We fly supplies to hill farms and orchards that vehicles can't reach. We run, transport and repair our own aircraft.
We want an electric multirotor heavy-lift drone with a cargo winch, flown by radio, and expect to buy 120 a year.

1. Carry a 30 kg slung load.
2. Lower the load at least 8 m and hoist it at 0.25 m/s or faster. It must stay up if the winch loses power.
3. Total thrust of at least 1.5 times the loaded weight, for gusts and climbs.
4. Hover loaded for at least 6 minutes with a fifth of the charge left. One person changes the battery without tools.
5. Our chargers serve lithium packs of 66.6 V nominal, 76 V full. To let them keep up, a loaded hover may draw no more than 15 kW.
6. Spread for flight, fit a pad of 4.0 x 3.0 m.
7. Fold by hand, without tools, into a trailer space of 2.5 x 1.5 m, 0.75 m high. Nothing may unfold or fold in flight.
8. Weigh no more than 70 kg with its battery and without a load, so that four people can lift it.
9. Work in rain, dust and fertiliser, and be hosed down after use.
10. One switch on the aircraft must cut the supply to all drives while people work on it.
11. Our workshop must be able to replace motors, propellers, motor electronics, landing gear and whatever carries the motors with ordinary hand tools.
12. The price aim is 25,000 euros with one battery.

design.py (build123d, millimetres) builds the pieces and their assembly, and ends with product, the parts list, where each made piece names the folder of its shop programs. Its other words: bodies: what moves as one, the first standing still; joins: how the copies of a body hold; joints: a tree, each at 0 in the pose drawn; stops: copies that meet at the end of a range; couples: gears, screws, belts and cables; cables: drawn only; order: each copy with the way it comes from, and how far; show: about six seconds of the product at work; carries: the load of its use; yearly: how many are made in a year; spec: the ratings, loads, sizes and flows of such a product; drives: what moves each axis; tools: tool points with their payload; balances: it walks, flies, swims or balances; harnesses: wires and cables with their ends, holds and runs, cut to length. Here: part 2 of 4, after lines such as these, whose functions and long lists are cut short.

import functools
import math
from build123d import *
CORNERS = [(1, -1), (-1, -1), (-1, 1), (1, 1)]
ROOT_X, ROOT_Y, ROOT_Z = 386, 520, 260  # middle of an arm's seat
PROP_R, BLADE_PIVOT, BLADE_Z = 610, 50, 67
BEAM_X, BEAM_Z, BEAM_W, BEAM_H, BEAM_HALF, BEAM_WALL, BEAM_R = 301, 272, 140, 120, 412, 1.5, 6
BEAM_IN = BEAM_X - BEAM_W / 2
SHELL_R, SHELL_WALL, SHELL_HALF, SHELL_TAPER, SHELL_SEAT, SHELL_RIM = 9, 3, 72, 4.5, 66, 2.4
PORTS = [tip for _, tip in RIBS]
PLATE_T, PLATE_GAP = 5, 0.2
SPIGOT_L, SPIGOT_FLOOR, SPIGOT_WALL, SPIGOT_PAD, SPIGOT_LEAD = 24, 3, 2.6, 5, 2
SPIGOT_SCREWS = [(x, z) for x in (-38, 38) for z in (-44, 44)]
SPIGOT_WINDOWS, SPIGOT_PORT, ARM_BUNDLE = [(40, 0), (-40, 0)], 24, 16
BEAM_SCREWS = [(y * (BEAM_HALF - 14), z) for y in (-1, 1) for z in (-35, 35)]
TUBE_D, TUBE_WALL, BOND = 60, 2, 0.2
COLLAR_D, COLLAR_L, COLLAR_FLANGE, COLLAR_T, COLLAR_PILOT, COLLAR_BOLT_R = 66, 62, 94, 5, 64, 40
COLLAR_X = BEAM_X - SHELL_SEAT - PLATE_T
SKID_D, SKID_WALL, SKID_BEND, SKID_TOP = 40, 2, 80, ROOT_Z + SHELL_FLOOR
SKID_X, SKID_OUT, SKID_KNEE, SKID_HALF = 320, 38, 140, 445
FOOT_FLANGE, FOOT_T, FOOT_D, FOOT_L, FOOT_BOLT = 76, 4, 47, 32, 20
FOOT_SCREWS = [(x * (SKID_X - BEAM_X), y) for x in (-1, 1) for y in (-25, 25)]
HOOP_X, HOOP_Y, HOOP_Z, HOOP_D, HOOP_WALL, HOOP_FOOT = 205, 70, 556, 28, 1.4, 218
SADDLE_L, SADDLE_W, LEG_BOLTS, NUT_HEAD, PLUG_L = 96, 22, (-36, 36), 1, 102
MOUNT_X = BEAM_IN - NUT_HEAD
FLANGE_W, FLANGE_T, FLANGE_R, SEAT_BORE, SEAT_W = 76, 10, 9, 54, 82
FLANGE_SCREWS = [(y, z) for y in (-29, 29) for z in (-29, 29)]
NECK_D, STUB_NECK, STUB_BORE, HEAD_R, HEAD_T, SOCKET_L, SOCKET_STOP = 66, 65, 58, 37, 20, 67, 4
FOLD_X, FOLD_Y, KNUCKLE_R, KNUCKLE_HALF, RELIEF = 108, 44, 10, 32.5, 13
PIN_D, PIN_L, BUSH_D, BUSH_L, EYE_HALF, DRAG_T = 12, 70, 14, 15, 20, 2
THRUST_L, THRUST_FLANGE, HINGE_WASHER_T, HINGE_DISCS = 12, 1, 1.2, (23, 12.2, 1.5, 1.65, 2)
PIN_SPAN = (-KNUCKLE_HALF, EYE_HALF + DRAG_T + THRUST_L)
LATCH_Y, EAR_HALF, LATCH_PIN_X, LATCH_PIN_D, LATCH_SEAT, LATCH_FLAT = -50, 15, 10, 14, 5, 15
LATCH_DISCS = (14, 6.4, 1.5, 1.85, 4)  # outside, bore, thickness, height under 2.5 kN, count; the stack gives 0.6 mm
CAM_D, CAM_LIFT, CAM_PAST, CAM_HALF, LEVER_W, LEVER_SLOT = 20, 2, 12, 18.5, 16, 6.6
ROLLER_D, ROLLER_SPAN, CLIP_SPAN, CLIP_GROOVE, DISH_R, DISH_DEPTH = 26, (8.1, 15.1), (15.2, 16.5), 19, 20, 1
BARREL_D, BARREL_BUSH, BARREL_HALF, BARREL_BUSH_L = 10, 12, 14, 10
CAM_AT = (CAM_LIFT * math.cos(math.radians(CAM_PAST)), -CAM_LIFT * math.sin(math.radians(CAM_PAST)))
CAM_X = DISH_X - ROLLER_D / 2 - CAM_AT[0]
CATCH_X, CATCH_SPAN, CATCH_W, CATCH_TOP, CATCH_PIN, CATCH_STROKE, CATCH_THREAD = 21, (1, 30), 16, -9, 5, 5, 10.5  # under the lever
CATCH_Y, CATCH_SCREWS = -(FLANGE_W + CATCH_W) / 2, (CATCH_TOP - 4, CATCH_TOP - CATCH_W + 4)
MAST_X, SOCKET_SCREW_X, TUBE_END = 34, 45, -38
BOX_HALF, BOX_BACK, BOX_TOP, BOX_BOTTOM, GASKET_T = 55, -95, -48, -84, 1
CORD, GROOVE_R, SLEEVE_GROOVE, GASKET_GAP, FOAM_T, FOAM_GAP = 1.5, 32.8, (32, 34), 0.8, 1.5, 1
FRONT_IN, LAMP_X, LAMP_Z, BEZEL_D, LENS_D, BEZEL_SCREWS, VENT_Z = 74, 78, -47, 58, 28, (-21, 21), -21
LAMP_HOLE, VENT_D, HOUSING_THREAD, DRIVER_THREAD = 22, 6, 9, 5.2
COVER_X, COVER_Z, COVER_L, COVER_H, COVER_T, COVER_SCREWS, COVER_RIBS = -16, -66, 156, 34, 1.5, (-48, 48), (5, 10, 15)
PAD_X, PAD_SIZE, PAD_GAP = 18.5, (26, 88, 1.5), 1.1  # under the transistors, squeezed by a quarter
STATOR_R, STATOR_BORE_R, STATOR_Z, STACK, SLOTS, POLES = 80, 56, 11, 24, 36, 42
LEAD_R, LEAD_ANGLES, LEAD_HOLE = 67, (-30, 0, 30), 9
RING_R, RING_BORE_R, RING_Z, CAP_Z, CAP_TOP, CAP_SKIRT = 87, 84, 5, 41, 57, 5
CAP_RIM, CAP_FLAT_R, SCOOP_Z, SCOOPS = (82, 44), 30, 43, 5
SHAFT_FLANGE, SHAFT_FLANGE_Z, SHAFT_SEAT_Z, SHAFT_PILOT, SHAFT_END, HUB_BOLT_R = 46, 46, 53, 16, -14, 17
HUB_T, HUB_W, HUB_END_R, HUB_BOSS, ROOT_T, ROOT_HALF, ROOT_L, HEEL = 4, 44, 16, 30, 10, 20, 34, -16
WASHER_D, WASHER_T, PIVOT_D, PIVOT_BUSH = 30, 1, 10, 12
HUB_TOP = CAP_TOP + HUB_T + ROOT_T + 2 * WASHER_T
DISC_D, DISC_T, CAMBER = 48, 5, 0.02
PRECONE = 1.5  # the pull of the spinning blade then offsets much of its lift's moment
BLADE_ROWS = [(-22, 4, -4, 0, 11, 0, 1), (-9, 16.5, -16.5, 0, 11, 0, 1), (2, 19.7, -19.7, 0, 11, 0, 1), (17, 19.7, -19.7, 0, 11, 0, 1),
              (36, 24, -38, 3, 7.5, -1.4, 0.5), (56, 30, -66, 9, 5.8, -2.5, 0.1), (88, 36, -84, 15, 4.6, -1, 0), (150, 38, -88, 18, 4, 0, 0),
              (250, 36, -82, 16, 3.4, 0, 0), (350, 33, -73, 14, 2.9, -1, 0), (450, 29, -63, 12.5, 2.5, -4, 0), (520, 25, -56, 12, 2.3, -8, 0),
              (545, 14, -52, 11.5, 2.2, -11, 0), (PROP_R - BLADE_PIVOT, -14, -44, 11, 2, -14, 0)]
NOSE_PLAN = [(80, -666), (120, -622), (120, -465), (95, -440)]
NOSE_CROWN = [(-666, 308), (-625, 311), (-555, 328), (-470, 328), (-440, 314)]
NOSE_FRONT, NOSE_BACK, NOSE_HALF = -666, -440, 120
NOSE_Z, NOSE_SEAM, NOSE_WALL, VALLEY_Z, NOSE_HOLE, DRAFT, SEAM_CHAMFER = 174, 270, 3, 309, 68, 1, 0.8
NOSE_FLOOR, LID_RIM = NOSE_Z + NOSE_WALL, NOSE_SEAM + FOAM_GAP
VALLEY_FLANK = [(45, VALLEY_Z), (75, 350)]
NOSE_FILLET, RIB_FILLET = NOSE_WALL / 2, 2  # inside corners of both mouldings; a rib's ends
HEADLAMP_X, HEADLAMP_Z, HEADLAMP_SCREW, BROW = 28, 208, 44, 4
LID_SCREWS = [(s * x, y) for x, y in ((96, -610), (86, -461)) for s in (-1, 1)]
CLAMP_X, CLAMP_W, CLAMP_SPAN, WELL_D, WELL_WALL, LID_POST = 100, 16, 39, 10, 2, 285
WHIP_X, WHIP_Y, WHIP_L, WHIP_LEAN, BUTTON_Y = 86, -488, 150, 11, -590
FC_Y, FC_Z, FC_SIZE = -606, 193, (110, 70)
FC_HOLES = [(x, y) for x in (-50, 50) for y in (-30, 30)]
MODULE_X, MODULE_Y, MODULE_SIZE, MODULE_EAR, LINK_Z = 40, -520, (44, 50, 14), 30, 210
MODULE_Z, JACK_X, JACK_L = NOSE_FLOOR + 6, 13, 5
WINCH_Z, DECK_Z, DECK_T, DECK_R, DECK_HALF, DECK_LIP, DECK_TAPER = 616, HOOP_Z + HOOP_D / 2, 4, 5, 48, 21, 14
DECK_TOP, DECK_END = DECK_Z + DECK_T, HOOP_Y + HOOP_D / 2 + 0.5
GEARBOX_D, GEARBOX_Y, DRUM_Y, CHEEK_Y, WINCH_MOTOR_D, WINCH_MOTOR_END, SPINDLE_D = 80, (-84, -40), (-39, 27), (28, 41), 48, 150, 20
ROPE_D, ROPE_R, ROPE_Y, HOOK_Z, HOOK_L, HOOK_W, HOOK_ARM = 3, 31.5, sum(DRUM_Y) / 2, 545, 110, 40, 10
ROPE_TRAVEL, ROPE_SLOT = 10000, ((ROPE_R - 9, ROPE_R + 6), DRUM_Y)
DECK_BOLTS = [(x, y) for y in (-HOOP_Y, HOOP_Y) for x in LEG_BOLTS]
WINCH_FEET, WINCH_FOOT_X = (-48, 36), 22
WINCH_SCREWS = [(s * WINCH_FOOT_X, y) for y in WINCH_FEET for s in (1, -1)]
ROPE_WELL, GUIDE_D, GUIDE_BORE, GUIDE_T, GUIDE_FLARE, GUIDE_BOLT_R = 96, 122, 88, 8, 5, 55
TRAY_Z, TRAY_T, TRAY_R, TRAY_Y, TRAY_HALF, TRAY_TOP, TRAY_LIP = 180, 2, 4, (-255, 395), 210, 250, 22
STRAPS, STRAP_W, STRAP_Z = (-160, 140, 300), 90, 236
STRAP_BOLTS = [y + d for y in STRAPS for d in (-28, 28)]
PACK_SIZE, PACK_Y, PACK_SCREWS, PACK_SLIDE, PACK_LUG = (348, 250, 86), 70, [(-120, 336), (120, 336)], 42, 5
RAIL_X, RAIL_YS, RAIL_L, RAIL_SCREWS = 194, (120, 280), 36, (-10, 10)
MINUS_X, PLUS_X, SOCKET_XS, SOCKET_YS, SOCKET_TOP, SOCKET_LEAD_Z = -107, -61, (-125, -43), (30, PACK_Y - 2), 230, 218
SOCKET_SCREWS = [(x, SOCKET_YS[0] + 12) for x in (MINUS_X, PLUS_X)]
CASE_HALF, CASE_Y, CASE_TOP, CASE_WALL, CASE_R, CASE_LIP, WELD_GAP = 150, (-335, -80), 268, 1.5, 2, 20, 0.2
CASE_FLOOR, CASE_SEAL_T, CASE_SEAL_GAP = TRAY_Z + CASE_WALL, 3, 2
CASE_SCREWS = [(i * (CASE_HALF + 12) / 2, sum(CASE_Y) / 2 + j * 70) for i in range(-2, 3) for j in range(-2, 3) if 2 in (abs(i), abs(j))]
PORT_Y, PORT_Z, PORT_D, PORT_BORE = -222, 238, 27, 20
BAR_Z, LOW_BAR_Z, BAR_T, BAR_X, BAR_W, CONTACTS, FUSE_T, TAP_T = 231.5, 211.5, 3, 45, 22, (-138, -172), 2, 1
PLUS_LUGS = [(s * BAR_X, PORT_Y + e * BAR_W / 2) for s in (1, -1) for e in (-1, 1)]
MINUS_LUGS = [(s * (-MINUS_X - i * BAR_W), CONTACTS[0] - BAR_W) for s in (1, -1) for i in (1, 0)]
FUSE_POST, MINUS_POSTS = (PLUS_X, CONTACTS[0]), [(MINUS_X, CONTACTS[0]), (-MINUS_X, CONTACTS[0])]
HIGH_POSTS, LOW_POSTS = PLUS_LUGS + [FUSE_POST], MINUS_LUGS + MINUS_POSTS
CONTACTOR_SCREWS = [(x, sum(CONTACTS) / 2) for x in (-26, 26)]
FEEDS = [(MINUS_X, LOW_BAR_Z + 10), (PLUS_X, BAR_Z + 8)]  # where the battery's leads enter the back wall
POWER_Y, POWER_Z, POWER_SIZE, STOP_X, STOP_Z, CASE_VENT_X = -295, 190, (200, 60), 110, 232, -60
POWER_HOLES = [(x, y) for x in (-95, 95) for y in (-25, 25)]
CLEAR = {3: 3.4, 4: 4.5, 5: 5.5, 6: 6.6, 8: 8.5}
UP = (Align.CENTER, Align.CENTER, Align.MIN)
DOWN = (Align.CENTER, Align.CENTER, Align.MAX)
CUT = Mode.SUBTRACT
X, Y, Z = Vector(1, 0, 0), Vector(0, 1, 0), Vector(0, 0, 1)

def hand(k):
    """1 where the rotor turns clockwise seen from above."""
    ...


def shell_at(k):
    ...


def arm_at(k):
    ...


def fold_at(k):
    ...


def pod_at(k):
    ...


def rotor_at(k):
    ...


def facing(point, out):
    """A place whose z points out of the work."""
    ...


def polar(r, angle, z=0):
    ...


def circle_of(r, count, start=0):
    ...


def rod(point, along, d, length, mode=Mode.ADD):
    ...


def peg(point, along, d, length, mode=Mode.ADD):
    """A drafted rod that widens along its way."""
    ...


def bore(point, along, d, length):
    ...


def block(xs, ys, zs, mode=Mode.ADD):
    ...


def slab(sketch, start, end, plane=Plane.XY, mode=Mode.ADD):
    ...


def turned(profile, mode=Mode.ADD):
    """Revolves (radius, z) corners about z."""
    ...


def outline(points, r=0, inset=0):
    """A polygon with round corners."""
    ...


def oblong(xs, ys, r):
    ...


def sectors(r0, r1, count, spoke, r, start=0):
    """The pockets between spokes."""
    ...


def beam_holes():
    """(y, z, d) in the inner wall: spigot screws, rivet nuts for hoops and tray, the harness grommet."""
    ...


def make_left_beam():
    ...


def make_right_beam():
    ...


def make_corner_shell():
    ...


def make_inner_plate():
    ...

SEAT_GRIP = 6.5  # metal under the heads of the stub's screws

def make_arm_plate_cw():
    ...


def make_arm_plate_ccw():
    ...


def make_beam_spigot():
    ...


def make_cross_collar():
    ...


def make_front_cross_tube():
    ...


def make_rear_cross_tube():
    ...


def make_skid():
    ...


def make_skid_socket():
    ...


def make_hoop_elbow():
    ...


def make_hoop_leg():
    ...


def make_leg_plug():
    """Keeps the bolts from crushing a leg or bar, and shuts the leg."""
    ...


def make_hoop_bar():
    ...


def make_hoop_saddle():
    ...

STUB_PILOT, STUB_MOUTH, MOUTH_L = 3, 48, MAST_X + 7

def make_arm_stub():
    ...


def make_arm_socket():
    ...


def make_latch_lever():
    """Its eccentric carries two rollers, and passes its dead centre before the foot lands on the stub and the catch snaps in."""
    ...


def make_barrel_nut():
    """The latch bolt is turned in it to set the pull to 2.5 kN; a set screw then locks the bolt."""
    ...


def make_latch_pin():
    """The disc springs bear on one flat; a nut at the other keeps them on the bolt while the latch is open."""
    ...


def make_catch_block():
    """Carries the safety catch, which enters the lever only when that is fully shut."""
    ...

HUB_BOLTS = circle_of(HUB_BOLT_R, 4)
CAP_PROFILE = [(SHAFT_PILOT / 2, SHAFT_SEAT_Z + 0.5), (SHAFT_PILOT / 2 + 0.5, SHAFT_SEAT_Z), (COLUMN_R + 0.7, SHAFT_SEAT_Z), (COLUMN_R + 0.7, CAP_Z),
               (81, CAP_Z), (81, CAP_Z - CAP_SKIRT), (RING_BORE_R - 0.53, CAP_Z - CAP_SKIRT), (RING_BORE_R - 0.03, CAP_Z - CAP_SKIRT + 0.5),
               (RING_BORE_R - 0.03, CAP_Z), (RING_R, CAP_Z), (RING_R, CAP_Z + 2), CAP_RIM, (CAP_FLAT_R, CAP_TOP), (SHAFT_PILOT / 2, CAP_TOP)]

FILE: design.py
def make_motor_cap():
    """Its hub overlaps the bearing column as a labyrinth; the spokes draw air through the slots over the coils."""
    with BuildPart() as p:
        turned(CAP_PROFILE)
        slab(sectors(CAP_FLAT_R + 2, 79, SCOOPS, 9, 14, 90), SCOOP_Z, CAP_TOP, mode=CUT)
        slab(sectors(62, 74, SCOOPS, 26, 5.5, 90), CAP_Z, SCOOP_Z, mode=CUT)
        with Locations(*HUB_BOLTS):
            Hole(CLEAR[6] / 2, 2 * CAP_TOP)
    return p.part


def hub_sketch():
    with BuildSketch() as s:
        SlotCenterToCenter(2 * BLADE_PIVOT, 2 * HUB_END_R)
        Circle(DISC_D / 2)
        fillet([v for v in s.vertices() if abs(math.hypot(v.X, v.Y) - DISC_D / 2) < 0.01], 12)
        with Locations(*HUB_BOLTS):
            Circle(CLEAR[6] / 2, mode=CUT)
        with GridLocations(2 * BLADE_PIVOT, 0, 2, 1):
            Circle(PIVOT_D / 2, mode=CUT)
    return s.sketch


def make_prop_hub():
    with BuildPart() as p:
        slab(hub_sketch(), CAP_TOP, HUB_TOP)
        for side in (1, -1):  # a folded blade lies against the step
            block((side * HUB_BOSS, side * 80), (-HUB_W, HUB_W), (CAP_TOP + HUB_T, HUB_TOP), CUT)
        bore(CAP_TOP * Z, Z, SHAFT_PILOT, HUB_TOP)
    return p.part


def make_hub_plate():
    with BuildPart() as p:
        slab(hub_sketch(), 0, HUB_T)
    return p.part


def make_hub_disc():
    with BuildPart() as p:
        Cylinder(DISC_D / 2, DISC_T, align=UP)
        Hole(SHAFT_PILOT / 2)
        with Locations(*HUB_BOLTS):
            Hole(CLEAR[6] / 2)
    return p.part


def blade_rows():
    """Close rows on curves that pass through BLADE_ROWS without overshoot."""
    rows = BLADE_ROWS
    steps = [math.hypot(b[0] - a[0], b[1] - a[1], b[2] - a[2]) for a, b in zip(rows, rows[1:])]
    rates = [[(v - u) / h for u, v in zip(a, b)] for a, b, h in zip(rows, rows[1:], steps)]
    slopes = [rates[0], *([2 * p * q / (p + q) if p * q > 0 else 0 for p, q in zip(a, b)] for a, b in zip(rates, rates[1:])), rates[-1]]
    out, count = [], 48
    for i in range(count):
        s, k = i * sum(steps) / (count - 1), 0
        while k < len(steps) - 1 and s > steps[k]:
            s, k = s - steps[k], k + 1
        t, h = s / steps[k], steps[k]
        out.append([(1 + 2 * t) * (1 - t) ** 2 * a + t * (1 - t) ** 2 * h * p + t * t * (3 - 2 * t) * b + t * t * (t - 1) * h * q
                    for a, b, p, q in zip(rows[k], rows[k + 1], slopes[k], slopes[k + 1])])
    return out


# share of the chord; upper and lower face of the aerofoil, and either face of the shank, as shares of the thickness
AEROFOIL = [(0, 0, 0, 0), (0.025, 0.38, -0.24, 0.31), (0.1, 0.66, -0.29, 0.47), (0.22, 0.78, -0.22, 0.5), (0.38, 0.8, -0.2, 0.5),
            (0.56, 0.62, -0.14, 0.5), (0.74, 0.36, -0.09, 0.5), (0.88, 0.21, -0.1, 0.48), (0.97, 0.13, -0.1, 0.32), (1, 0, 0, 0)]


def blade_section(row, turn):
    """Upper and lower edge of one section, each from the leading to the trailing edge; the camber balances the lift's twist."""
    x, lead, trail, pitch, thick, z, blend = row
    faces, arch = [], CAMBER * (lead - trail - 30) * (1 - blend)
    z += max(x - ROOT_HALF, 0) * math.tan(math.radians(PRECONE))
    for side, up in ((1, 1), (2, -1)):
        spots = [(lead + (trail - lead) * foil[0], thick * (foil[side] * (1 - blend) + up * foil[3] * blend) + 4 * arch * foil[0] * (1 - foil[0]))
                 for foil in AEROFOIL]
        faces.append(Edge.make_spline([Vector(x, -turn * y, z + y * math.tan(math.radians(pitch)) + h) for y, h in spots],
                                      parameters=list(range(len(spots)))))
    return faces


def blade_loft(turn):
    return Solid.make_loft([Wire(blade_section(row, turn)) for row in blade_rows()])


def make_friction_washer():
    """A slippery shim: the lock nut is set to 0.5 N m of drag, which holds a folded blade and lets a spinning one line up."""
    with BuildPart() as p:
        Cylinder(WASHER_D / 2, WASHER_T, align=UP)
        Hole(PIVOT_D / 2 + 0.1)
    return p.part


def make_blade(turn):
    """Pulls 7 kN at 2,400 rpm, and is free of flutter to 3,200 rpm."""
    with BuildPart() as p:
        add(blade_loft(turn))
        split(bisect_by=Plane.YZ.offset(HEEL))
        for side in (1, -1):
            block((-ROOT_L, ROOT_L), (-ROOT_HALF, ROOT_HALF), (side * ROOT_T / 2, side * ROOT_T), CUT)
        bore(-ROOT_T * Z, Z, PIVOT_BUSH, 2 * ROOT_T)
    return p.part


def make_blade_cw():
    return make_blade(1)


def make_blade_ccw():
    return make_blade(-1)


# ---- Nose
def nose_plan(inset=0):
    return outline(NOSE_PLAN + [(-x, y) for x, y in reversed(NOSE_PLAN)], 16, inset)


CLAMP_BOLTS = [(s * CLAMP_X, e * CLAMP_SPAN - ROOT_Y) for s in (1, -1) for e in (1, -1)]
MODULE_BOLTS = [(s * MODULE_X, MODULE_Y + e * MODULE_EAR) for s in (1, -1) for e in (1, -1)]
FC_BOLTS = [(x, FC_Y + y) for x, y in FC_HOLES]
WELLS = [(x, y, LID_POST) for x, y in LID_SCREWS] + [(x, y, ROOT_Z) for x, y in CLAMP_BOLTS]


def nose_wall(y, z, out):
    """A place on the drafted front or back wall, z pointing out."""
    return Plane((0, y, NOSE_SEAM), x_dir=-out * X, z_dir=out * Y).location * Rot(DRAFT, 0, 0) * Pos(0, z - NOSE_SEAM, 0)


def nose_body(inset):
    with BuildPart() as p:
        loft([Plane.XY.offset(z) * nose_plan(inset + (NOSE_SEAM - z) * math.tan(math.radians(DRAFT))) for z in (NOSE_Z + inset, NOSE_SEAM)], ruled=True)
        fillet(p.edges().group_by(Axis.Z)[0], 9 - inset)
    return p.part


def tube_notch():
    with BuildSketch() as s:
        with Locations((-ROOT_Y, ROOT_Z)):
            Circle(NOSE_HOLE / 2)
        tangent = polar(NOSE_HOLE / 2, -3)
        add(outline([(side * (tangent.X + rise * math.tan(math.radians(3))) - ROOT_Y, ROOT_Z + tangent.Y + rise)
                     for side, rise in ((1, 0), (1, 40), (-1, 40), (-1, 0))]))
    return s.sketch


def make_nose_shell(drilled=True):
    # Its screws go up through eight wells in the floor
    with BuildPart() as cradles:
        for x, y, z in WELLS:
            peg((x, y, z), -Z, WELL_D + 2 * WELL_WALL, z - NOSE_FLOOR + 1)
        for x in (CLAMP_X, -CLAMP_X):
            rib = [(x + s * half, z) for s, half, z in ((1, 0.8, ROOT_Z - 3), (1, 1.7, NOSE_FLOOR - 1), (-1, 1.7, NOSE_FLOOR - 1), (-1, 0.8, ROOT_Z - 3))]
            slab(outline(rib), ROOT_Y - CLAMP_SPAN, ROOT_Y + CLAMP_SPAN, Plane.XZ)
        fillet([e for e in cradles.edges() if e.bounding_box().size.Z > WELL_D and abs(abs(e.center().X) - CLAMP_X) < WELL_WALL], RIB_FILLET)
        bore((-NOSE_HALF, -ROOT_Y, ROOT_Z), X, TUBE_D + 0.6, 2 * NOSE_HALF)
        for x, y in FC_BOLTS + MODULE_BOLTS:
            peg((x, y, MODULE_Z), -Z, 8.5, 7)
        block((-NOSE_HALF, NOSE_HALF), (NOSE_FRONT, NOSE_BACK), (NOSE_Z, NOSE_FLOOR))
        floor = cradles.faces().filter_by(Plane.XY).sort_by(Axis.Z)[1]
        fillet([edge for root in floor.inner_wires() for edge in root.edges()], NOSE_FILLET)
        split(bisect_by=Plane.XY.offset(NOSE_FLOOR))
    with BuildPart() as p:
        add(nose_body(0))
        add(nose_body(NOSE_WALL), mode=CUT)
        slab(tube_notch(), -130, 130, Plane.YZ, CUT)
        add(cradles.part)
        for x, y, z in WELLS:
            peg((x, y, z - NOSE_WALL), -Z, WELL_D, z - NOSE_Z, CUT)
            bore((x, y, z), -Z, CLEAR[4], NOSE_WALL)
        for x, y in FC_BOLTS + MODULE_BOLTS:
            bore((x, y, NOSE_FLOOR), Z, 4, 6)
        for side in (1, -1):
            bore((side * WHIP_X, WHIP_Y, NOSE_Z), Z, 6.6, NOSE_WALL)
        for at, d in nose_holes() * drilled:
            with Locations(at):
                Cylinder(d / 2, 10, mode=CUT)
    return p.part


def nose_holes():
    """(place, d) of the holes that are drilled after moulding."""
    front = nose_wall(NOSE_FRONT, HEADLAMP_Z, -1)
    return [(front * Pos(x, 0, 0), d) for x, d in HEADLAMP_HOLES] + [(nose_wall(NOSE_BACK, LINK_Z, 1), 12.4)]


HEADLAMP_HOLES = [(s * x, d) for s in (1, -1) for x, d in ((HEADLAMP_X, 13.6), (HEADLAMP_SCREW, CLEAR[3]))]


def make_headlamp_bezel():
    with BuildPart() as p:
        slab(oblong((-53, 53), (-18, 18), 6), 0, BROW)
        for x, d in HEADLAMP_HOLES:
            bore(x * X, Z, d, BROW)
    return p.part


def lid_crown(inset):
    crown = [(y, z - inset) for y, z in NOSE_CROWN]
    with BuildPart() as p:
        extrude(Plane.XY.offset(LID_RIM) * nose_plan(inset), 70, taper=DRAFT)
        slab(outline([(-690, 240), (-690, crown[0][1] - 2), *crown[1:-1], (-425, crown[-1][1] - 7), (-425, 240)], 25), -130, 130, Plane.YZ, Mode.INTERSECT)
        fillet([e for e in p.edges() if e.bounding_box().min.Z > NOSE_SEAM + 20
                and (abs(e.center().X) > 1 or not NOSE_FRONT + 5 < e.center().Y < NOSE_BACK - 5)], 9 - inset)
    return p.part


def lid_body():
    with BuildPart() as p:
        add(lid_crown(0))
        slab(outline(VALLEY_FLANK + [(-x, z) for x, z in reversed(VALLEY_FLANK)], 6), 400, 700, Plane.XZ, CUT)
    return p.part


def lid_room():
    """The lid's hollow: low under the valley, with a cheek on each side. Its corners are rounded."""
    foot, top = (Vector(x, 0, z) for x, z in VALLEY_FLANK)
    roof, back = VALLEY_Z - NOSE_WALL, NOSE_BACK - NOSE_WALL
    with BuildPart() as cheeks:
        add(lid_crown(NOSE_WALL))
        flank = Plane(foot, z_dir=Y.cross(top - foot)).offset(NOSE_WALL)
        split(bisect_by=flank)
        fillet(cheeks.faces().filter_by(flank).edges().sort_by(Axis.Z)[1:], NOSE_FILLET)
        mirror(about=Plane.YZ)
    with BuildPart() as p:
        add(lid_crown(NOSE_WALL))
        wall = [(back - (z - LID_RIM) * math.tan(math.radians(DRAFT)), z) for z in (roof, ROOT_Z)]
        slab(outline([(NOSE_FRONT, ROOT_Z), (NOSE_FRONT, roof), *wall], NOSE_FILLET), -NOSE_HALF, NOSE_HALF, Plane.YZ, Mode.INTERSECT)
        add(cheeks.part)
    return p.part


def make_nose_lid():
    with BuildPart() as bosses:
        for x, y in LID_SCREWS:
            peg((x, y, LID_POST), Z, 9.5, 50)
            bore((x, y, LID_POST), Z, 5, 8)
            with Locations((x, y, LID_POST + 8)):
                Cone(2.5, 2.1, 42, align=UP, mode=CUT)
        add(lid_crown(NOSE_WALL / 2), mode=Mode.INTERSECT)
    with BuildPart() as p:
        add(lid_body())
        chamfer(p.edges().group_by(Axis.Z)[0], SEAM_CHAMFER)
        add(lid_room(), mode=CUT)
        add(bosses.part)
        roots = [e for e in p.edges(Select.NEW) if all(math.dist(tuple(e @ 0.5)[:2], screw) > 4 for screw in LID_SCREWS)]
        fillet(roots, NOSE_FILLET)
        bore((-130, -ROOT_Y, ROOT_Z), X, NOSE_HOLE, 260)
        bore((0, BUTTON_Y, VALLEY_Z), -Z, 16.4, NOSE_WALL)
    return p.part


def make_nose_seal(way):
    with BuildPart() as p:
        with BuildSketch():
            add(nose_plan(0.4))
            add(nose_plan(NOSE_WALL + 0.4), mode=CUT)
            with Locations((0, way * (NOSE_HOLE / 2 + 101) - ROOT_Y)):
                Rectangle(300, 200, mode=Mode.INTERSECT)
        extrude(amount=FOAM_T)
    return p.part


def make_front_nose_seal():
    return make_nose_seal(-1)


def make_rear_nose_seal():
    return make_nose_seal(1)


def make_nose_clamp():
    """Bonded on the cross tube in a jig, so that the nose and its sensors come off and go back level."""
    with BuildPart() as p:
        with BuildSketch(Plane.YZ):
            Circle(TUBE_D / 2 + 4)
            Rectangle(2 * CLAMP_SPAN + 12, 24)
            Circle(TUBE_D / 2 + BOND, mode=CUT)
            Rectangle(100, 50, align=(Align.CENTER, Align.MAX), mode=CUT)
        extrude(amount=CLAMP_W / 2, both=True)
        with GridLocations(0, 2 * CLAMP_SPAN, 1, 2):
            Hole(2.5)
    return p.part


# ---- Winch mounting
def make_winch_plate():
    bend = DECK_Z - DECK_R
    with BuildSketch() as section:
        add(oblong((-DECK_END - DECK_T, DECK_END + DECK_T), (0, DECK_TOP), DECK_R + DECK_T))
        add(oblong((-DECK_END, DECK_END), (-DECK_T, DECK_Z), DECK_R), mode=CUT)
    with BuildPart() as p:
        slab(section.sketch, -DECK_HALF, DECK_HALF, Plane.YZ)
        half = [(DECK_HALF - DECK_TAPER, DECK_TOP - DECK_LIP), (DECK_HALF, bend), (DECK_HALF, DECK_TOP)]
        slab(outline(half + [(-x, z) for x, z in reversed(half)]), -2 * DECK_END, 2 * DECK_END, Plane.XZ, Mode.INTERSECT)
        slab(oblong(*ROPE_SLOT, 6), DECK_Z, DECK_TOP, mode=CUT)
        for x, y in DECK_BOLTS + WINCH_SCREWS:
            bore((x, y, DECK_Z), Z, CLEAR[6], DECK_T)
    return p.part


GUIDE_BOLTS = circle_of(GUIDE_BOLT_R, 4, 45)


def make_rope_guide():
    """Hangs under the tray, and keeps a swinging rope off its edge, the battery and the leads."""
    with BuildPart() as p:
        Cylinder(GUIDE_D / 2, GUIDE_T, align=UP)
        Hole(GUIDE_BORE / 2)
        fillet(p.edges().group_by(Axis.Z)[-1].sort_by(SortBy.RADIUS)[0], GUIDE_FLARE)
        with Locations(*GUIDE_BOLTS):
            Hole(2)
    return p.part


# ---- Supply
TRAY_WINDOWS = [(xs, ys) for xs in ((-165, -15), (15, 165)) for ys in ((82, 120), (160, 280))] + [
    ((-100, 100), (320, 372)), ((105, 190), (-100, 62)), ((-190, -45), (-100, 15))]
UNIT_HOLES = [(x, y, CLEAR[5]) for x, y in CONTACTOR_SCREWS] + [(x, y, CLEAR[8]) for x, y in HIGH_POSTS + LOW_POSTS]
RAIL_BOLTS = [(s * RAIL_X, y + dy) for s in (1, -1) for y in RAIL_YS for dy in RAIL_SCREWS]
GUIDE_SCREWS = [(ROPE_R + x, ROPE_Y + y) for x, y in GUIDE_BOLTS]
TRAY_HOLES = UNIT_HOLES + [(x, y, d) for spots, d in ((PACK_SCREWS, 6.4), (SOCKET_SCREWS, CLEAR[5]), (RAIL_BOLTS + GUIDE_SCREWS, CLEAR[4]),
                                                      ([(ROPE_R, ROPE_Y)], ROPE_WELL)) for x, y in spots]


def tray_lip():
    """The rear edge, folded up: it stops the battery where its lugs are free of the rails."""
    y, z = TRAY_Y[1], TRAY_Z + TRAY_R
    with BuildSketch() as s:
        for r, mode in ((TRAY_R + TRAY_T, Mode.ADD), (TRAY_R, CUT)):
            add(oblong((y - 50, y + r), (z - r, z + 50), r), mode=mode)
        with Locations((y + 10, TRAY_Z - TRAY_T + TRAY_LIP - 20)):
            Rectangle(20, 40, mode=Mode.INTERSECT)
    return s.sketch


def make_battery_tray():
    under = TRAY_Z - TRAY_T
    with BuildSketch() as strap:
        add(oblong((-MOUNT_X, MOUNT_X), (under, 400), TRAY_R + TRAY_T))
        add(oblong((TRAY_T - MOUNT_X, MOUNT_X - TRAY_T), (TRAY_Z, 400), TRAY_R), mode=CUT)
        with Locations((0, TRAY_TOP)):
            Rectangle(600, 200, align=(Align.CENTER, Align.MIN), mode=CUT)
    with BuildPart() as p:
        block((-TRAY_HALF, TRAY_HALF), TRAY_Y, (under, TRAY_Z))
        slab(tray_lip(), -TRAY_HALF, TRAY_HALF, Plane.YZ)
        for y in STRAPS:
            slab(strap.sketch, -y - STRAP_W / 2, -y + STRAP_W / 2, Plane.XZ)
        for xs, ys in TRAY_WINDOWS:
            slab(oblong(xs, ys, 15), under, TRAY_Z, mode=CUT)
        for x, y, d in TRAY_HOLES:
            bore((x, y, under), Z, d, TRAY_T)
        for y in STRAP_BOLTS:
            bore((-MOUNT_X, y, STRAP_Z), X, CLEAR[6], 2 * MOUNT_X)
    return p.part


RAIL_SECTION = [(-5, 0), (5, 0), (5, 10), (-15, 10), (-5, 28), (-8, 28), (-19, 10), (-19, PACK_LUG + 0.4), (-5, PACK_LUG + 0.4)]


def make_battery_rail():
    """Its flared fin centres the battery from 12 mm aside as that is set down; the battery's lug then slides under its lip."""
    with BuildPart() as p:
        slab(outline(RAIL_SECTION, 0.5), -RAIL_L / 2, RAIL_L / 2, Plane.XZ)
        for y in RAIL_SCREWS:
            bore((0, y, 0), Z, 4, 10)
    return p.part


CASE_BEND, CASE_X = CASE_R + CASE_WALL, (-CASE_HALF, CASE_HALF)
POWER_BOLTS = [(x, POWER_Y + y) for x, y in POWER_HOLES]
CASE_HOLES = UNIT_HOLES + [(x, y, 4.2) for x, y in POWER_BOLTS]
# Places on the walls, z pointing out
LINK_PORT, STOP_PORT, VENT_PORT = (facing((x, CASE_Y[0], STOP_Z), -Y) for x in (0, STOP_X, CASE_VENT_X))
WINCH_PORT = facing((-CASE_HALF, POWER_Y - 10, STOP_Z), -X)
ARM_PORTS = [Plane((s * CASE_HALF, PORT_Y, PORT_Z), x_dir=Y, z_dir=s * X).location for s in (1, -1)]
FEED_PORTS = [Plane((x, CASE_Y[1], z), x_dir=X, z_dir=Y).location for x, z in FEEDS]
CASE_PORTS = [(LINK_PORT, 12.4), (WINCH_PORT, 12.4), (STOP_PORT, 16.4), (VENT_PORT, VENT_D), *((at, 32.4) for at in ARM_PORTS),
              *((at, 25.4) for at in FEED_PORTS)]


def wider(span, by):
    return span[0] - by, span[1] + by


def case_section(span):
    """The floor with two opposite walls and their lips."""
    with BuildSketch() as s:
        add(oblong(span, (TRAY_Z, 400), CASE_BEND))
        add(oblong(wider(span, -CASE_WALL), (CASE_FLOOR, 400), CASE_R), mode=CUT)
        with Locations((0, CASE_TOP - CASE_BEND)):
            Rectangle(900, 200, align=(Align.CENTER, Align.MIN), mode=CUT)
        for wall, out in zip(span, (-1, 1)):
            add(case_lip(wall, out))
    return s.sketch


def case_lip(wall, out):
    with BuildSketch() as s:
        add(oblong((wall - out * CASE_WALL, wall + out * 50), (0, CASE_TOP), CASE_BEND))
        add(oblong((wall, wall + out * 50), (0, CASE_TOP - CASE_WALL), CASE_R), mode=CUT)
        with Locations((wall, CASE_TOP)):
            Rectangle(2 * CASE_LIP, 2 * CASE_BEND, mode=Mode.INTERSECT)
    return s.sketch


def make_power_case():
    """Walls and lips meet at the corners, where they are welded tight; the screws in the floor have thread sealant."""
    # The weld beads are left out
    walls, lips = (TRAY_Z + CASE_BEND, CASE_TOP - CASE_BEND), (CASE_TOP - CASE_WALL, CASE_TOP)
    with BuildPart() as p:
        slab(case_section(CASE_X), CASE_BEND - CASE_Y[1], -CASE_BEND - CASE_Y[0], Plane.XZ)
        slab(case_section(CASE_Y), *wider(CASE_X, -CASE_BEND), Plane.YZ)
        for x, y, out in zip(CASE_X, CASE_Y, (-1, 1)):
            block((x, x - out * CASE_WALL), wider(CASE_Y, -CASE_WALL - WELD_GAP), walls)
            block(wider(CASE_X, -CASE_WALL - WELD_GAP), (y, y - out * CASE_WALL), walls)
            block((x + out * CASE_R, x + out * CASE_LIP), wider(CASE_Y, CASE_LIP), lips)
            block(wider(CASE_X, CASE_R - WELD_GAP), (y + out * CASE_R, y + out * CASE_LIP), lips)
        for x, y, d in CASE_HOLES:
            bore((x, y, TRAY_Z), Z, d, CASE_WALL)
        for x, y in CASE_SCREWS:
            bore((x, y, CASE_TOP), -Z, 5.4, CASE_WALL)
        for at, d in CASE_PORTS:
            with Locations(at):
                Cylinder(d / 2, 2 * CASE_WALL, mode=CUT)
    return p.part


def cover_sketch():
    with BuildSketch() as s:
        add(oblong(wider(CASE_X, CASE_LIP), wider(CASE_Y, CASE_LIP), 4))
        with Locations(*CASE_SCREWS):
            Circle(CLEAR[4] / 2, mode=CUT)
    return s.sketch


def make_power_cover():
    with BuildPart() as p:
        slab(cover_sketch(), 0, CASE_WALL)
    return p.part


def make_case_seal():
    with BuildPart() as p:
        slab(cover_sketch(), 0, CASE_SEAL_T)
        slab(oblong(wider(CASE_X, CASE_R), wider(CASE_Y, CASE_R), 2), 0, CASE_SEAL_T, mode=CUT)
    return p.part

def make_minus_bar():
    """A U round the contactor, a step below the plus bar."""
    (x, y), w = MINUS_POSTS[1], BAR_W
    half = [(x + dx * w, y + dy * w) for dx, dy in ((0.5, 2), (0.5, -1.5), (-1.5, -1.5), (-1.5, -0.5), (-0.5, -0.5), (-0.5, 1))]
    with BuildPart() as p:
        slab(outline(half + [(-x, y) for x, y in reversed(half)], 3), 0, BAR_T)
        with Locations(*LOW_POSTS):
            Hole(CLEAR[8] / 2)
    return p.part


def make_plus_bar():
    half = [(20, CONTACTS[1] + BAR_W / 2), (20, PORT_Y + BAR_W), (BAR_X + BAR_W / 2, PORT_Y + BAR_W), (BAR_X + BAR_W / 2, PORT_Y - BAR_W)]
    with BuildPart() as p:
        slab(outline(half + [(-x, y) for x, y in reversed(half)], 3), 0, BAR_T)
        with Locations(*PLUS_LUGS, (0, CONTACTS[1])):
            Hole(CLEAR[8] / 2)
    return p.part


# ---- Bought parts
CAP_HEAD = {3: (5.5, 2.5), 4: (7, 3), 5: (8.5, 4), 6: (10, 5), 8: (13, 6)}
BUTTON_HEAD = {3: (5.7, 1.65, 2), 4: (7.6, 2.2, 2.5), 5: (9.5, 2.75, 3), 6: (10.5, 3.3, 4), 8: (14, 4.4, 5)}


def hexagon(flats):
    with BuildSketch() as s:
        RegularPolygon(flats / 2, 6, major_radius=False)
    return s.sketch


def shank(d, length):
    return [(0, -length), (0.38 * d, -length), (d / 2, 0.12 * d - length), (d / 2, 0)]


@functools.cache
def make_cap_screw(d, length):
    head, key = CAP_HEAD[d]
    with BuildPart() as p:
        turned([*shank(d, length), (head / 2, 0), (head / 2, 0.9 * d), (0.45 * head, d), (0, d)])
        slab(hexagon(key), 0.45 * d, d, mode=CUT)
    return p.part


@functools.cache
def make_button_screw(d, length):
    head, high, key = BUTTON_HEAD[d]
    with BuildPart() as p:
        turned([*shank(d, length), (head / 2, 0), (head / 2, 0.15 * high), (0.42 * head, 0.6 * high), (0.25 * head, high), (0, high)])
        slab(hexagon(key), 0.35 * high, high, mode=CUT)
    return p.part


def make_nut(d, flats, high, collar=0):
    with BuildPart() as p:
        slab(hexagon(flats), 0, high)
        if collar:
            rod(high * Z, Z, flats - 1, collar)
        Hole(d / 2)
    return p.part


def make_steps(steps, hole=0):
    """A round part from (diameter, z from, z to)."""
    with BuildPart() as p:
        for d, z0, z1 in steps:
            rod(z0 * Z, Z, d, z1 - z0)
        if hole:
            Hole(hole / 2, 200)
    return p.part


def make_grommet(inside, hole, wall, lip=1.5):
    return make_steps([(hole + 2 * lip, -wall - 2, -wall), (hole, -wall, 0), (hole + 2 * lip, 0, 2)], inside)


def make_thermal_pad():
    with BuildPart() as p:
        slab(oblong((-PAD_SIZE[0] / 2, PAD_SIZE[0] / 2), (-PAD_SIZE[1] / 2, PAD_SIZE[1] / 2), 2), 0, PAD_SIZE[2])
    return p.part


def make_damper():
    with BuildPart() as p:
        add(make_steps([(3, -4, 0), (8, 0, 10)]))
        bore(10 * Z, -Z, 3, 5.2)
    return p.part


def make_stator_core():
    with BuildPart() as p:
        with BuildSketch(Plane.XY.offset(STATOR_Z)):
            Circle(STATOR_R)
            Circle(STATOR_R - 2.5, mode=CUT)
            with PolarLocations(STATOR_R, SLOTS, 180 / SLOTS):
                Rectangle(8, 2.5, mode=CUT)
            with PolarLocations(69, SLOTS):
                Rectangle(19, 6)
            Circle(STATOR_BORE_R + 5)
            Circle(STATOR_BORE_R, mode=CUT)
        extrude(amount=STACK)
    return p.part


def make_winding():
    with BuildSketch() as coil:
        add(oblong((-5.2, 5.2), (STATOR_Z - 3.5, STATOR_Z + STACK + 3.5), 4))
        with Locations((0, STATOR_Z + STACK / 2)):
            Rectangle(6, STACK, mode=CUT)
    with BuildPart() as one:
        slab(coil.sketch, 62, 76.5, Plane.YZ)
    with BuildPart() as p:
        with PolarLocations(0, SLOTS):
            add(one.part)
        turned([(LEAD_R - 2, 5), (LEAD_R + 2, 5), (LEAD_R + 2, 8), (LEAD_R - 2, 8)])  # laced phase connections
        for angle in LEAD_ANGLES:  # sleeves of the three leads
            rod(polar(LEAD_R, angle, -1), Z, LEAD_HOLE - 0.2, 8)
    return p.part


def make_magnet_ring():
    with BuildPart() as p:
        turned([(STATOR_R + 0.7, 9), (RING_BORE_R - 0.05, 9), (RING_BORE_R - 0.05, CAP_Z - CAP_SKIRT), (STATOR_R + 0.7, CAP_Z - CAP_SKIRT)])
        with BuildSketch(Plane.XY.offset(10.5)):
            with PolarLocations(STATOR_R + 2, POLES):
                Rectangle(8, 1.6)
        extrude(amount=CAP_Z, mode=CUT)
    return p.part


BLADE_GRIP = HUB_TOP + HUB_T - CAP_TOP


def make_blade_bolt():
    with BuildPart() as p:
        add(make_steps([(8, -BLADE_GRIP - 11, 0), (PIVOT_D - 0.03, 0.1 - BLADE_GRIP, 0), (16, 0, 3)]))
        slab(hexagon(5), -1, 3, mode=CUT)
    return p.part


def make_hinge_pin():
    with BuildPart() as p:
        add(make_steps([(10, -PIN_L - 16, 0), (PIN_D - 0.03, -PIN_L, 0), (18, 0, 5)]))
        slab(hexagon(6), 1, 5, mode=CUT)
    return p.part


def stack_height(discs):
    return discs[3] * discs[4]


def make_disc_springs(outside, inside, thick, high, count):
    """Discs stacked rim to rim, as they sit under load."""
    cone = high - thick
    with BuildPart() as p:
        for z in (2 * high * pair for pair in range(count // 2)):
            half = [(inside / 2 + 1, high), (inside / 2, high), (inside / 2, cone), (outside / 2 - 1, 0)]
            turned([(r, z + high + h) for r, h in [(outside / 2, thick), *half, *((r, -h) for r, h in half[-2::-1]), (outside / 2, -thick)]])
    return p.part


CATCH_BODY, CATCH_COLLAR = CATCH_W + 5, -7


def make_catch_body():
    with BuildPart() as p:
        rod((0, 0, 0), -Z, 10, CATCH_W)
        slab(hexagon(12), -CATCH_BODY, -CATCH_W)
        bore((0, 0, 0), -Z, CATCH_PIN + 0.1, CATCH_STROKE - CATCH_COLLAR)
        Hole(1.8)
    return p.part


def make_catch_pin():
    """The closing lever pushes its bevelled tip down; the knob draws it out again."""
    with BuildPart() as p:
        add(make_steps([(CATCH_PIN, CATCH_COLLAR, CATCH_STROKE), (3.5, -CATCH_BODY, CATCH_COLLAR), (12, -CATCH_BODY - 8, -CATCH_BODY),
                        (18, -CATCH_BODY - 13, -CATCH_BODY - 8)]))
        split(bisect_by=Plane((0, -CATCH_PIN / 2, 0.5), z_dir=(0, 1, -1)))
    return p.part


def make_gland():
    with BuildPart() as p:
        turned([(0, -8), (6, -8), (6, 5.5), (8.4, 5.5), (8.4, 16), (6, 22), (0, 22)])
        slab(hexagon(15), 0, 3.5)
        Hole(3.25)
    return p.part


def make_large_gland(d, hole):
    with BuildPart() as p:
        turned([(0, -8), (d / 2, -8), (d / 2, 8), (d / 2 + 2.5, 8), (d / 2 + 2.5, 22), (d / 2 - 2, 29), (0, 29)])
        slab(hexagon(d + 4), 0, 5)
        Hole(hole / 2)
    return p.part


def make_set_screw(d, length):
    with BuildPart() as p:
        turned([*shank(d, length), (0, 0)])
        slab(hexagon(d / 2), -0.6 * d, 0, mode=CUT)
    return p.part


def make_o_ring(inside):
    with BuildPart() as p:
        Torus((inside + CORD) / 2, CORD / 2)
    return p.part


def make_arming_button():
    with BuildPart() as p:
        add(make_steps([(16, -18, 0), (19, 0, 2), (12, 2, 4)]))
        block((-3.1, 3.1), (-2.4, 2.4), (-18, -13), CUT)  # JST PH socket
    return p.part


def make_stub_fitting(profile):
    """An M8 stud with a rubber foot that fits the stub's neck."""
    with BuildPart() as p:
        turned(profile)
        bore(-20 * X, X, STUB_NECK, 40)
        rod(STUB_MOUTH / 2 * Z, Z, 8, 9)
    return p.part


def make_lamp():
    with BuildPart() as p:
        add(make_steps([(21.6, -5, 0), (LENS_D + 4, 0, 2), (LENS_D, 2, 17)]))
        fillet(p.edges().sort_by(Axis.Z)[-1], 9)
    return p.part


def make_headlamp():
    with BuildPart() as p:
        slab(oblong((-49, 49), (-9, 9), 4), -12, 0)
        for side in (1, -1):
            rod((side * HEADLAMP_X, 0, 0), Z, 13, NOSE_WALL + BROW + 1)
            bore((side * HEADLAMP_SCREW, 0, 0), -Z, 3, 8)
    return p.part


def make_whip():
    with BuildPart() as p:
        Cylinder(5, 14, align=DOWN)
        with Locations(Pos(0, 0, -12) * Rot(0, 180 - WHIP_LEAN, 0)):
            Cone(3.8, 1.8, WHIP_L - 12, align=UP)
        bore((0, 0, 0), -Z, 6.35, 8)
    return p.part


def make_module():
    w, long, high = MODULE_SIZE
    with BuildPart() as p:
        slab(oblong((-w / 2, w / 2), (-long / 2, long / 2), 3), 0, high)
        slab(oblong((-6, 6), (-MODULE_EAR - 4, MODULE_EAR + 4), 3), 0, 2)
        with GridLocations(0, 2 * MODULE_EAR, 1, 2):
            Hole(CLEAR[3] / 2)
        for side in (1, -1):
            rod((side * JACK_X, long / 2, high / 2), Y, 6.35, JACK_L)  # SMA jacks
        block((-3.3, 3.3), (-21.3, -16.7), (high - 3.5, high), CUT)  # JST GH socket
    return p.part


BLADE_CONTACTS = [((x - 2, x + 2), (PACK_Y - 18, PACK_Y), (193, 223)) for x in (MINUS_X, PLUS_X)]


def make_battery():
    w, long, high = PACK_SIZE
    top, middle, edge = TRAY_Z + high, PACK_Y + long / 2, RAIL_X - 6
    with BuildPart() as lugs:  # tapered both ways where they enter the rails
        slab(outline([(s * x, y) for s in (1, -1) for x, y in ((edge - 5, 0), (edge, 12), (edge, RAIL_L))[::s]]), 0, PACK_LUG)
        slab(outline([(0, PACK_LUG / 2), (12, PACK_LUG), (0, PACK_LUG)]), -edge, edge, Plane.YZ, CUT)
    with BuildPart() as handle:
        slab(oblong((middle - 68, middle + 68), (top - 20, top + 42), 18), -11, 11, Plane.YZ)
        slab(oblong((middle - 54, middle + 54), (top - 10, top + 30), 10), -11, 11, Plane.YZ, CUT)
        fillet(handle.faces().filter_by(Axis.X).edges(), 4)
    with BuildPart() as p:
        slab(oblong((-w / 2, w / 2), (PACK_Y, PACK_Y + long), 10), TRAY_Z, top)
        fillet(p.edges().group_by(Axis.Z)[-1], 6)
        add(handle.part)
        with Locations(*[(0, y - RAIL_L / 2, TRAY_Z) for y in RAIL_YS]):
            add(lugs.part)
        slab(oblong((-135, 135), (PACK_Y + long - 10, PACK_Y + long + 30), 6), TRAY_Z, TRAY_Z + PACK_LUG)
        for x, y in PACK_SCREWS:
            bore((x, y, TRAY_Z), Z, CLEAR[5], PACK_LUG)
        for blade in BLADE_CONTACTS:
            block(*blade)
    return p.part


def make_battery_socket():
    with BuildPart() as p:
        slab(oblong(SOCKET_XS, SOCKET_YS, 4), TRAY_Z, SOCKET_TOP)
        for blade in BLADE_CONTACTS:
            block(*blade, CUT)
        for x, y in SOCKET_SCREWS:
            bore((x, y, TRAY_Z), Z, 5, 12)
    return p.part


def make_contactor():
    with BuildPart() as p:
        slab(oblong((-35, 35), wider(CONTACTS[::-1], 18), 8), CASE_FLOOR, BAR_Z - 5)
        for y in CONTACTS:
            rod((0, y, BAR_Z - 5), Z, 18, 5)
            bore((0, y, BAR_Z), -Z, 8, POST_THREAD)
        for x, y in CONTACTOR_SCREWS:
            bore((x, y, CASE_FLOOR), Z, 5, 10)
    return p.part


POST_THREAD, BAR_WASHER_T = 13.5, 2


def make_insulator(top):
    with BuildPart() as p:
        slab(hexagon(17), CASE_FLOOR, top)
        bore(CASE_FLOOR * Z, Z, 8, POST_THREAD)
        bore(top * Z, -Z, 8, POST_THREAD)
    return p.part


def make_fuse():
    with BuildPart() as p:
        block((PLUS_X - 10, 10), (-10, 10), (0, FUSE_T))
        block((PLUS_X + 14, -14), (-11, 11), (-3.5, 6.5))
        with Locations((PLUS_X, 0), (0, 0)):
            Hole(CLEAR[8] / 2)
    return p.part


TAP_L, TAP_H = 42, 12


def make_tap_fuse():
    with BuildPart() as p:
        slab(oblong((-9, 20), (-9, 9), 8), 0, TAP_T)
        slab(oblong((12, TAP_L), (-6, 6), 2), 0, TAP_H)
        Hole(CLEAR[8] / 2)
    return p.part


def make_winch_housing():
    """Clutch cap, gearbox, drum cheek and motor, with a tie bar and two feet."""
    with BuildPart() as p:
        for d, (y0, y1), r in ((56, (GEARBOX_Y[0] - 11, GEARBOX_Y[1] - 20), 5), (GEARBOX_D - 4, (GEARBOX_Y[0], GEARBOX_Y[1] - 4), 9),
                               (GEARBOX_D, (GEARBOX_Y[1] - 16, GEARBOX_Y[1]), 2), (GEARBOX_D, CHEEK_Y, 3),
                               (WINCH_MOTOR_D, (CHEEK_Y[0] + 2, WINCH_MOTOR_END), 6), (10, (WINCH_MOTOR_END - 5, WINCH_MOTOR_END + 15), 3)):
            with BuildPart():
                rod(y0 * Y, Y, d, y1 - y0)
                fillet(edges().filter_by(GeomType.CIRCLE), r)
        for x, z in circle_of(WINCH_MOTOR_D / 2, 4, 45):  # through bolts
            rod((x, CHEEK_Y[1], z), Y, 5, WINCH_MOTOR_END - CHEEK_Y[1] - 8)
        rod((-34, GEARBOX_Y[1] - 10, 20), Y, 8, CHEEK_Y[1] - GEARBOX_Y[1] + 6)
        for y in WINCH_FEET:
            slab(oblong((-WINCH_FOOT_X - 8, WINCH_FOOT_X + 8), (y - 7, y + 7), 3), DECK_TOP - WINCH_Z, -20)
        for x, y in WINCH_SCREWS:
            bore((x, y, DECK_TOP - WINCH_Z), Z, 6, 14)
        bore((DRUM_Y[0] - 10) * Y, Y, SPINDLE_D + 0.1, DRUM_Y[1] - DRUM_Y[0] + 20)
    return p.part


def make_winch_drum():
    """With its outer layer of rope."""
    width = DRUM_Y[1] - DRUM_Y[0]
    with BuildPart() as p:
        with BuildSketch():
            with Locations((0, ROPE_Y)):
                Rectangle(ROPE_R, width, align=(Align.MIN, Align.CENTER))
                Rectangle(SPINDLE_D / 2, width + 19.8, align=(Align.MIN, Align.CENTER))
            with Locations((ROPE_R, ROPE_Y)), GridLocations(0, ROPE_D + 0.1, 1, int(width / (ROPE_D + 0.1))):
                Circle(ROPE_D / 2)
        revolve(axis=Axis.Y)
    return p.part


def make_load_hook():
    """A self-releasing hook on the rope's swaged swivel. The load's pull cocks its gate, which opens when the load stands."""
    half, floor = HOOK_W / 2, HOOK_ARM - HOOK_L
    arm = [(-half, -50), (-half, -HOOK_L), (half, -HOOK_L), (half, floor + 16), (half - HOOK_ARM, floor + 16), (half - HOOK_ARM, floor),
           (HOOK_ARM - half, floor), (HOOK_ARM - half, -50)]
    with BuildPart() as p:
        slab(oblong((-half - 2, half + 2), (-62, -14), 6), -10, 10, Plane.XZ)
        slab(outline(arm, 4), -6, 6, Plane.XZ)
        rod((half - HOOK_ARM / 2, 0, floor + 10), Z, 5, 40)  # gate
        rod((0, 0, -16), Z, 9, 16)
    return p.part


# ---- Assembly
ARMS = range(4)
CW, CCW, SIDES = (0, 2), (1, 3), (1, -1)
SHELLS, FOLDS, PODS, ROTORS = ([at(k) for k in ARMS] for at in (shell_at, fold_at, pod_at, rotor_at))
HINGES = [fold * Pos(FOLD_X, FOLD_Y, 0) for fold in FOLDS]
PIN_HEADS = [arm_at(k) * Pos(FOLD_X, FOLD_Y * hand(k), max(z * hand(k) for z in PIN_SPAN)) for k in ARMS]
PIN_FEET = [head * facing((PIN_SPAN[0] - PIN_SPAN[1]) * Z, -Z) for head in PIN_HEADS]
COLLARS = [Plane((sx * COLLAR_X, sy * ROOT_Y, ROOT_Z), x_dir=Y, z_dir=-sx * X).location for sx, sy in CORNERS]
SPIGOTS = [Plane((sx * BEAM_X, sy * BEAM_HALF, BEAM_Z), x_dir=-sx * X, z_dir=-sy * Y).location for sx, sy in CORNERS]
FEET = [Pos(sx * SKID_X, sy * ROOT_Y, SKID_TOP) for sx, sy in CORNERS]
LEGS = [Pos(sx * HOOP_X, sy * HOOP_Y, 0) * Rot(0, 0, 90 - 90 * sx) for sx, sy in CORNERS]
BLADES = [rotor * Rot(0, 0, angle) * Pos(BLADE_PIVOT, 0, 0) for rotor in ROTORS for angle in (0, 180)]
COVERS = [pod * Plane((COVER_X, s * BOX_HALF, COVER_Z), x_dir=X, z_dir=s * Y).location for pod in PODS for s in SIDES]
LATCH_PIN, CAM, CATCH = Pos(FOLD_X + LATCH_PIN_X, LATCH_Y, 0), Pos(CAM_X, LATCH_Y, 0), Pos(CATCH_X, CATCH_Y, CATCH_TOP)
ECCENTRICS = [CAM * facing(CAM_AT, up) for up in (Z, -Z)]
WHIPS = [Pos(s * WHIP_X, WHIP_Y, NOSE_Z) * Rot(0, 0, -90 - 58 * s) for s in SIDES]
HEADLAMP = nose_wall(NOSE_FRONT, HEADLAMP_Z, -1)
GLANDS = [nose_wall(NOSE_BACK, LINK_Z, 1), LINK_PORT, WINCH_PORT]
BUTTONS = [Pos(0, BUTTON_Y, VALLEY_Z), STOP_PORT]
HOOP_BARS = [Plane((0, y, HOOP_Z), x_dir=Z, z_dir=X).location for y in (-HOOP_Y, HOOP_Y)]
TAPS = [Pos(0, y, BAR_Z + t) for y, t in zip(CONTACTS, (FUSE_T, BAR_T))]
TERMINALS = [tap * Pos(0, 0, TAP_T) for tap in TAPS] + [Pos(*FUSE_POST, BAR_Z + FUSE_T)] + [Pos(*at, LOW_BAR_Z + BAR_T) for at in MINUS_POSTS]
LUGS = [Pos(*at, z + BAR_T) for spots, z in ((PLUS_LUGS, BAR_Z), (MINUS_LUGS, LOW_BAR_Z)) for at in spots]
INSIDE_CASE = facing(-CASE_WALL * Z, -Z)
HERE = Pos(0, 0, 0)


def copies(piece, frames, *places):
    return [frame * place * piece for frame in frames for place in places or [HERE]]


def level(spots, z, out=Z):
    return [facing((x, y, z), out) for x, y in spots]


if __name__ == "__main__":
    assembly = Compound(children=[
        Pos(BEAM_X, 0, BEAM_Z) * make_left_beam(),  # Left beam-1
        Pos(-BEAM_X, 0, BEAM_Z) * make_right_beam(),  # Right beam-1
        *copies(make_corner_shell(), SHELLS),  # Corner shell
        *copies(make_inner_plate(), [SHELLS[k] * Pos(0, 0, hand(k) * (SHELL_SEAT + PLATE_T / 2)) for k in ARMS]),  # Inner plate
        *copies(make_arm_plate_cw(), [SHELLS[k] for k in CW]),  # Arm plate CW
        *copies(make_arm_plate_ccw(), [SHELLS[k] for k in CCW]),  # Arm plate CCW
        *copies(make_button_screw(5, 16), [SHELLS[k] * at for k in ARMS for e in (hand(k), -hand(k))
                                           for at in level(PORTS, e * (SHELL_SEAT + PLATE_T), e * Z)]),  # Plate screw
        *copies(make_beam_spigot(), SPIGOTS),  # Beam spigot
        *copies(make_grommet(ARM_BUNDLE, SPIGOT_PORT, SPIGOT_FLOOR), SPIGOTS, Pos(0, 0, SPIGOT_FLOOR)),  # Spigot grommet
        *copies(make_cap_screw(5, 16), SPIGOTS, *level(SPIGOT_SCREWS, SPIGOT_FLOOR)),  # Spigot screw
        *copies(make_button_screw(5, 8), SPIGOTS, *[facing((BEAM_W / 2, z, BEAM_HALF - y), X) for y, z in BEAM_SCREWS[2:]]),  # Beam screw
        *copies(make_cross_collar(), COLLARS),  # Cross collar
        *copies(make_cap_screw(5, 10), COLLARS, *level(circle_of(COLLAR_BOLT_R, 6), COLLAR_T)),  # Collar screw
        Pos(0, -ROOT_Y, ROOT_Z) * make_front_cross_tube(),  # Front cross tube-1
        Pos(0, ROOT_Y, ROOT_Z) * make_rear_cross_tube(),  # Rear cross tube-1
        *copies(make_skid_socket(), FEET),  # Skid socket
        *copies(make_cap_screw(5, 10), FEET, *level(FOOT_SCREWS, -FOOT_T, -Z)),  # Skid socket screw
        *copies(make_skid(), [Rot(0, 0, 0), Rot(0, 0, 180)], Pos(SKID_X, 0, 0)),  # Skid
        *copies(make_button_screw(5, 55), FEET, facing((FOOT_D / 2, 0, -FOOT_BOLT), X)),  # Skid bolt
        *copies(make_nut(5, 8, 4.7, 1.5), FEET, facing((-FOOT_D / 2, 0, -FOOT_BOLT), -X)),  # Skid nut
        *copies(make_steps([(9, -13, 0), (13, 0, NUT_HEAD)], 6),
                [facing((s * BEAM_IN, y, BEAM_Z + z), -s * X) for s in SIDES for y, z, d in beam_holes() if d == 9]),  # Rivet nut
        *copies(make_hoop_leg(), LEGS, Pos(0, 0, HOOP_FOOT)),  # Hoop leg
        *copies(make_leg_plug(), [leg * Pos(0, 0, BEAM_Z) for leg in LEGS] + HOOP_BARS, Pos(0, 0, HOOP_FOOT - BEAM_Z)),  # Leg plug
        *copies(make_hoop_elbow(), LEGS, Pos(0, 0, HOOP_Z)),  # Hoop elbow
        *copies(make_hoop_bar(), HOOP_BARS),  # Hoop bar
        *copies(make_hoop_saddle(), LEGS, Pos(0, 0, BEAM_Z)),  # Hoop saddle
        *copies(make_button_screw(6, 50), LEGS, *[facing((-HOOP_D / 2, 0, BEAM_Z + z), -X) for z in LEG_BOLTS]),  # Hoop bolt

        HERE * make_winch_plate(),  # Winch plate-1
        *copies(make_button_screw(6, 45), level(DECK_BOLTS, DECK_TOP)),  # Winch plate bolt
        *copies(make_nut(6, 10, 5.2, 1.8), level(DECK_BOLTS, DECK_Z - HOOP_D, -Z)),  # Winch plate nut
        Pos(0, 0, WINCH_Z) * make_winch_housing(),  # Winch housing-1
        Pos(0, 0, WINCH_Z) * make_winch_drum(),  # Winch drum-1
        *copies(make_cap_screw(6, 16), level(WINCH_SCREWS, DECK_Z, -Z)),  # Winch screw
        Pos(ROPE_R, ROPE_Y, HOOK_Z) * make_load_hook(),  # Load hook-1
        facing((ROPE_R, ROPE_Y, TRAY_Z - TRAY_T), -Z) * make_rope_guide(),  # Rope guide-1
        *copies(make_button_screw(4, 10), level(GUIDE_SCREWS, TRAY_Z)),  # Guide screw

        *copies(make_arm_stub(), FOLDS),  # Arm stub
        *copies(make_cap_screw(6, 16), FOLDS, *[facing((-SEAT_GRIP, y, z), -X) for y, z in FLANGE_SCREWS]),  # Stub screw
        *copies(make_stub_fitting([(0, 28), (14, 28), (14, 35), (9, 42), (9, 69), (7, 71), (0, 71)]),
                [arm_at(0), arm_at(1)], Pos(MAST_X, 0, 0)),  # Satellite aerial
        *copies(make_stub_fitting([(0, 28), (7, 28), (7, 34), (5, 35.5), (0, 35.5)]), [arm_at(2), arm_at(3)], Pos(MAST_X, 0, 0)),  # Blanking plug
        *copies(make_arm_socket(), FOLDS, Pos(FOLD_X, 0, 0)),  # Arm socket
        *copies(make_steps([(BUSH_D + 0.04, EYE_HALF - BUSH_L - 0.3, EYE_HALF - 0.3)], PIN_D + 0.03), HINGES, HERE, Rot(180, 0, 0)),  # Hinge bush
        *copies(make_steps([(20, EYE_HALF, EYE_HALF + DRAG_T)], PIN_D + 0.2), HINGES, HERE, Rot(180, 0, 0)),  # Drag washer
        *copies(make_steps([(20, 0, THRUST_FLANGE), (BUSH_D + 0.04, 0, THRUST_L)], PIN_D + 0.03), HINGES, Pos(0, 0, EYE_HALF + DRAG_T)),  # Thrust bush
        *copies(make_hinge_pin(), PIN_HEADS),  # Hinge pin
        *copies(make_steps([(18, 0, HINGE_WASHER_T)], PIN_D + 0.1), PIN_FEET),  # Hinge washer
        *copies(make_disc_springs(*HINGE_DISCS), PIN_FEET, Pos(0, 0, HINGE_WASHER_T)),  # Hinge disc springs
        *copies(make_nut(10, 16, 8.4, 3), PIN_FEET, Pos(0, 0, HINGE_WASHER_T + stack_height(HINGE_DISCS))),  # Hinge nut
        *copies(make_button_screw(6, 60), FOLDS, LATCH_PIN * facing((LATCH_SEAT + stack_height(LATCH_DISCS)) * X, X)),  # Latch bolt
        *copies(make_disc_springs(*LATCH_DISCS), FOLDS, LATCH_PIN * facing(LATCH_SEAT * X, X)),  # Latch disc springs
        *copies(make_latch_pin(), FOLDS, LATCH_PIN),  # Latch pin
        *copies(make_nut(6, 10, 3.2), FOLDS, LATCH_PIN * Plane(-LATCH_SEAT * X, x_dir=Z, z_dir=-X).location),  # Latch nut
        *copies(make_barrel_nut(), FOLDS, CAM),  # Barrel nut
        *copies(make_set_screw(4, 10), FOLDS, CAM * Pos(0, 0, 13)),  # Latch set screw
        *copies(make_latch_lever(), FOLDS, CAM),  # Latch lever
        *copies(make_steps([(BARREL_BUSH + 0.04, BARREL_HALF - BARREL_BUSH_L, BARREL_HALF)], BARREL_D), FOLDS, CAM, CAM * Rot(180, 0, 0)),  # Lever bush
        *copies(make_steps([(ROLLER_D, *ROLLER_SPAN)], CAM_D + 0.06), FOLDS, *ECCENTRICS),  # Cam roller
        *copies(make_steps([(CAM_D + 3.5, CLIP_SPAN[0] + 0.05, CLIP_SPAN[1] - 0.05)], CLIP_GROOVE), FOLDS, *ECCENTRICS),  # Roller clip
        *copies(make_catch_block(), FOLDS, Pos(0, CATCH_Y, CATCH_TOP - CATCH_W / 2)),  # Catch block
        *copies(make_button_screw(4, 25), FOLDS, *[facing((FLANGE_T / 2, CATCH_Y - CATCH_W / 2, z), -Y) for z in CATCH_SCREWS]),  # Catch screw
        *copies(make_catch_body(), FOLDS, CATCH),  # Catch body
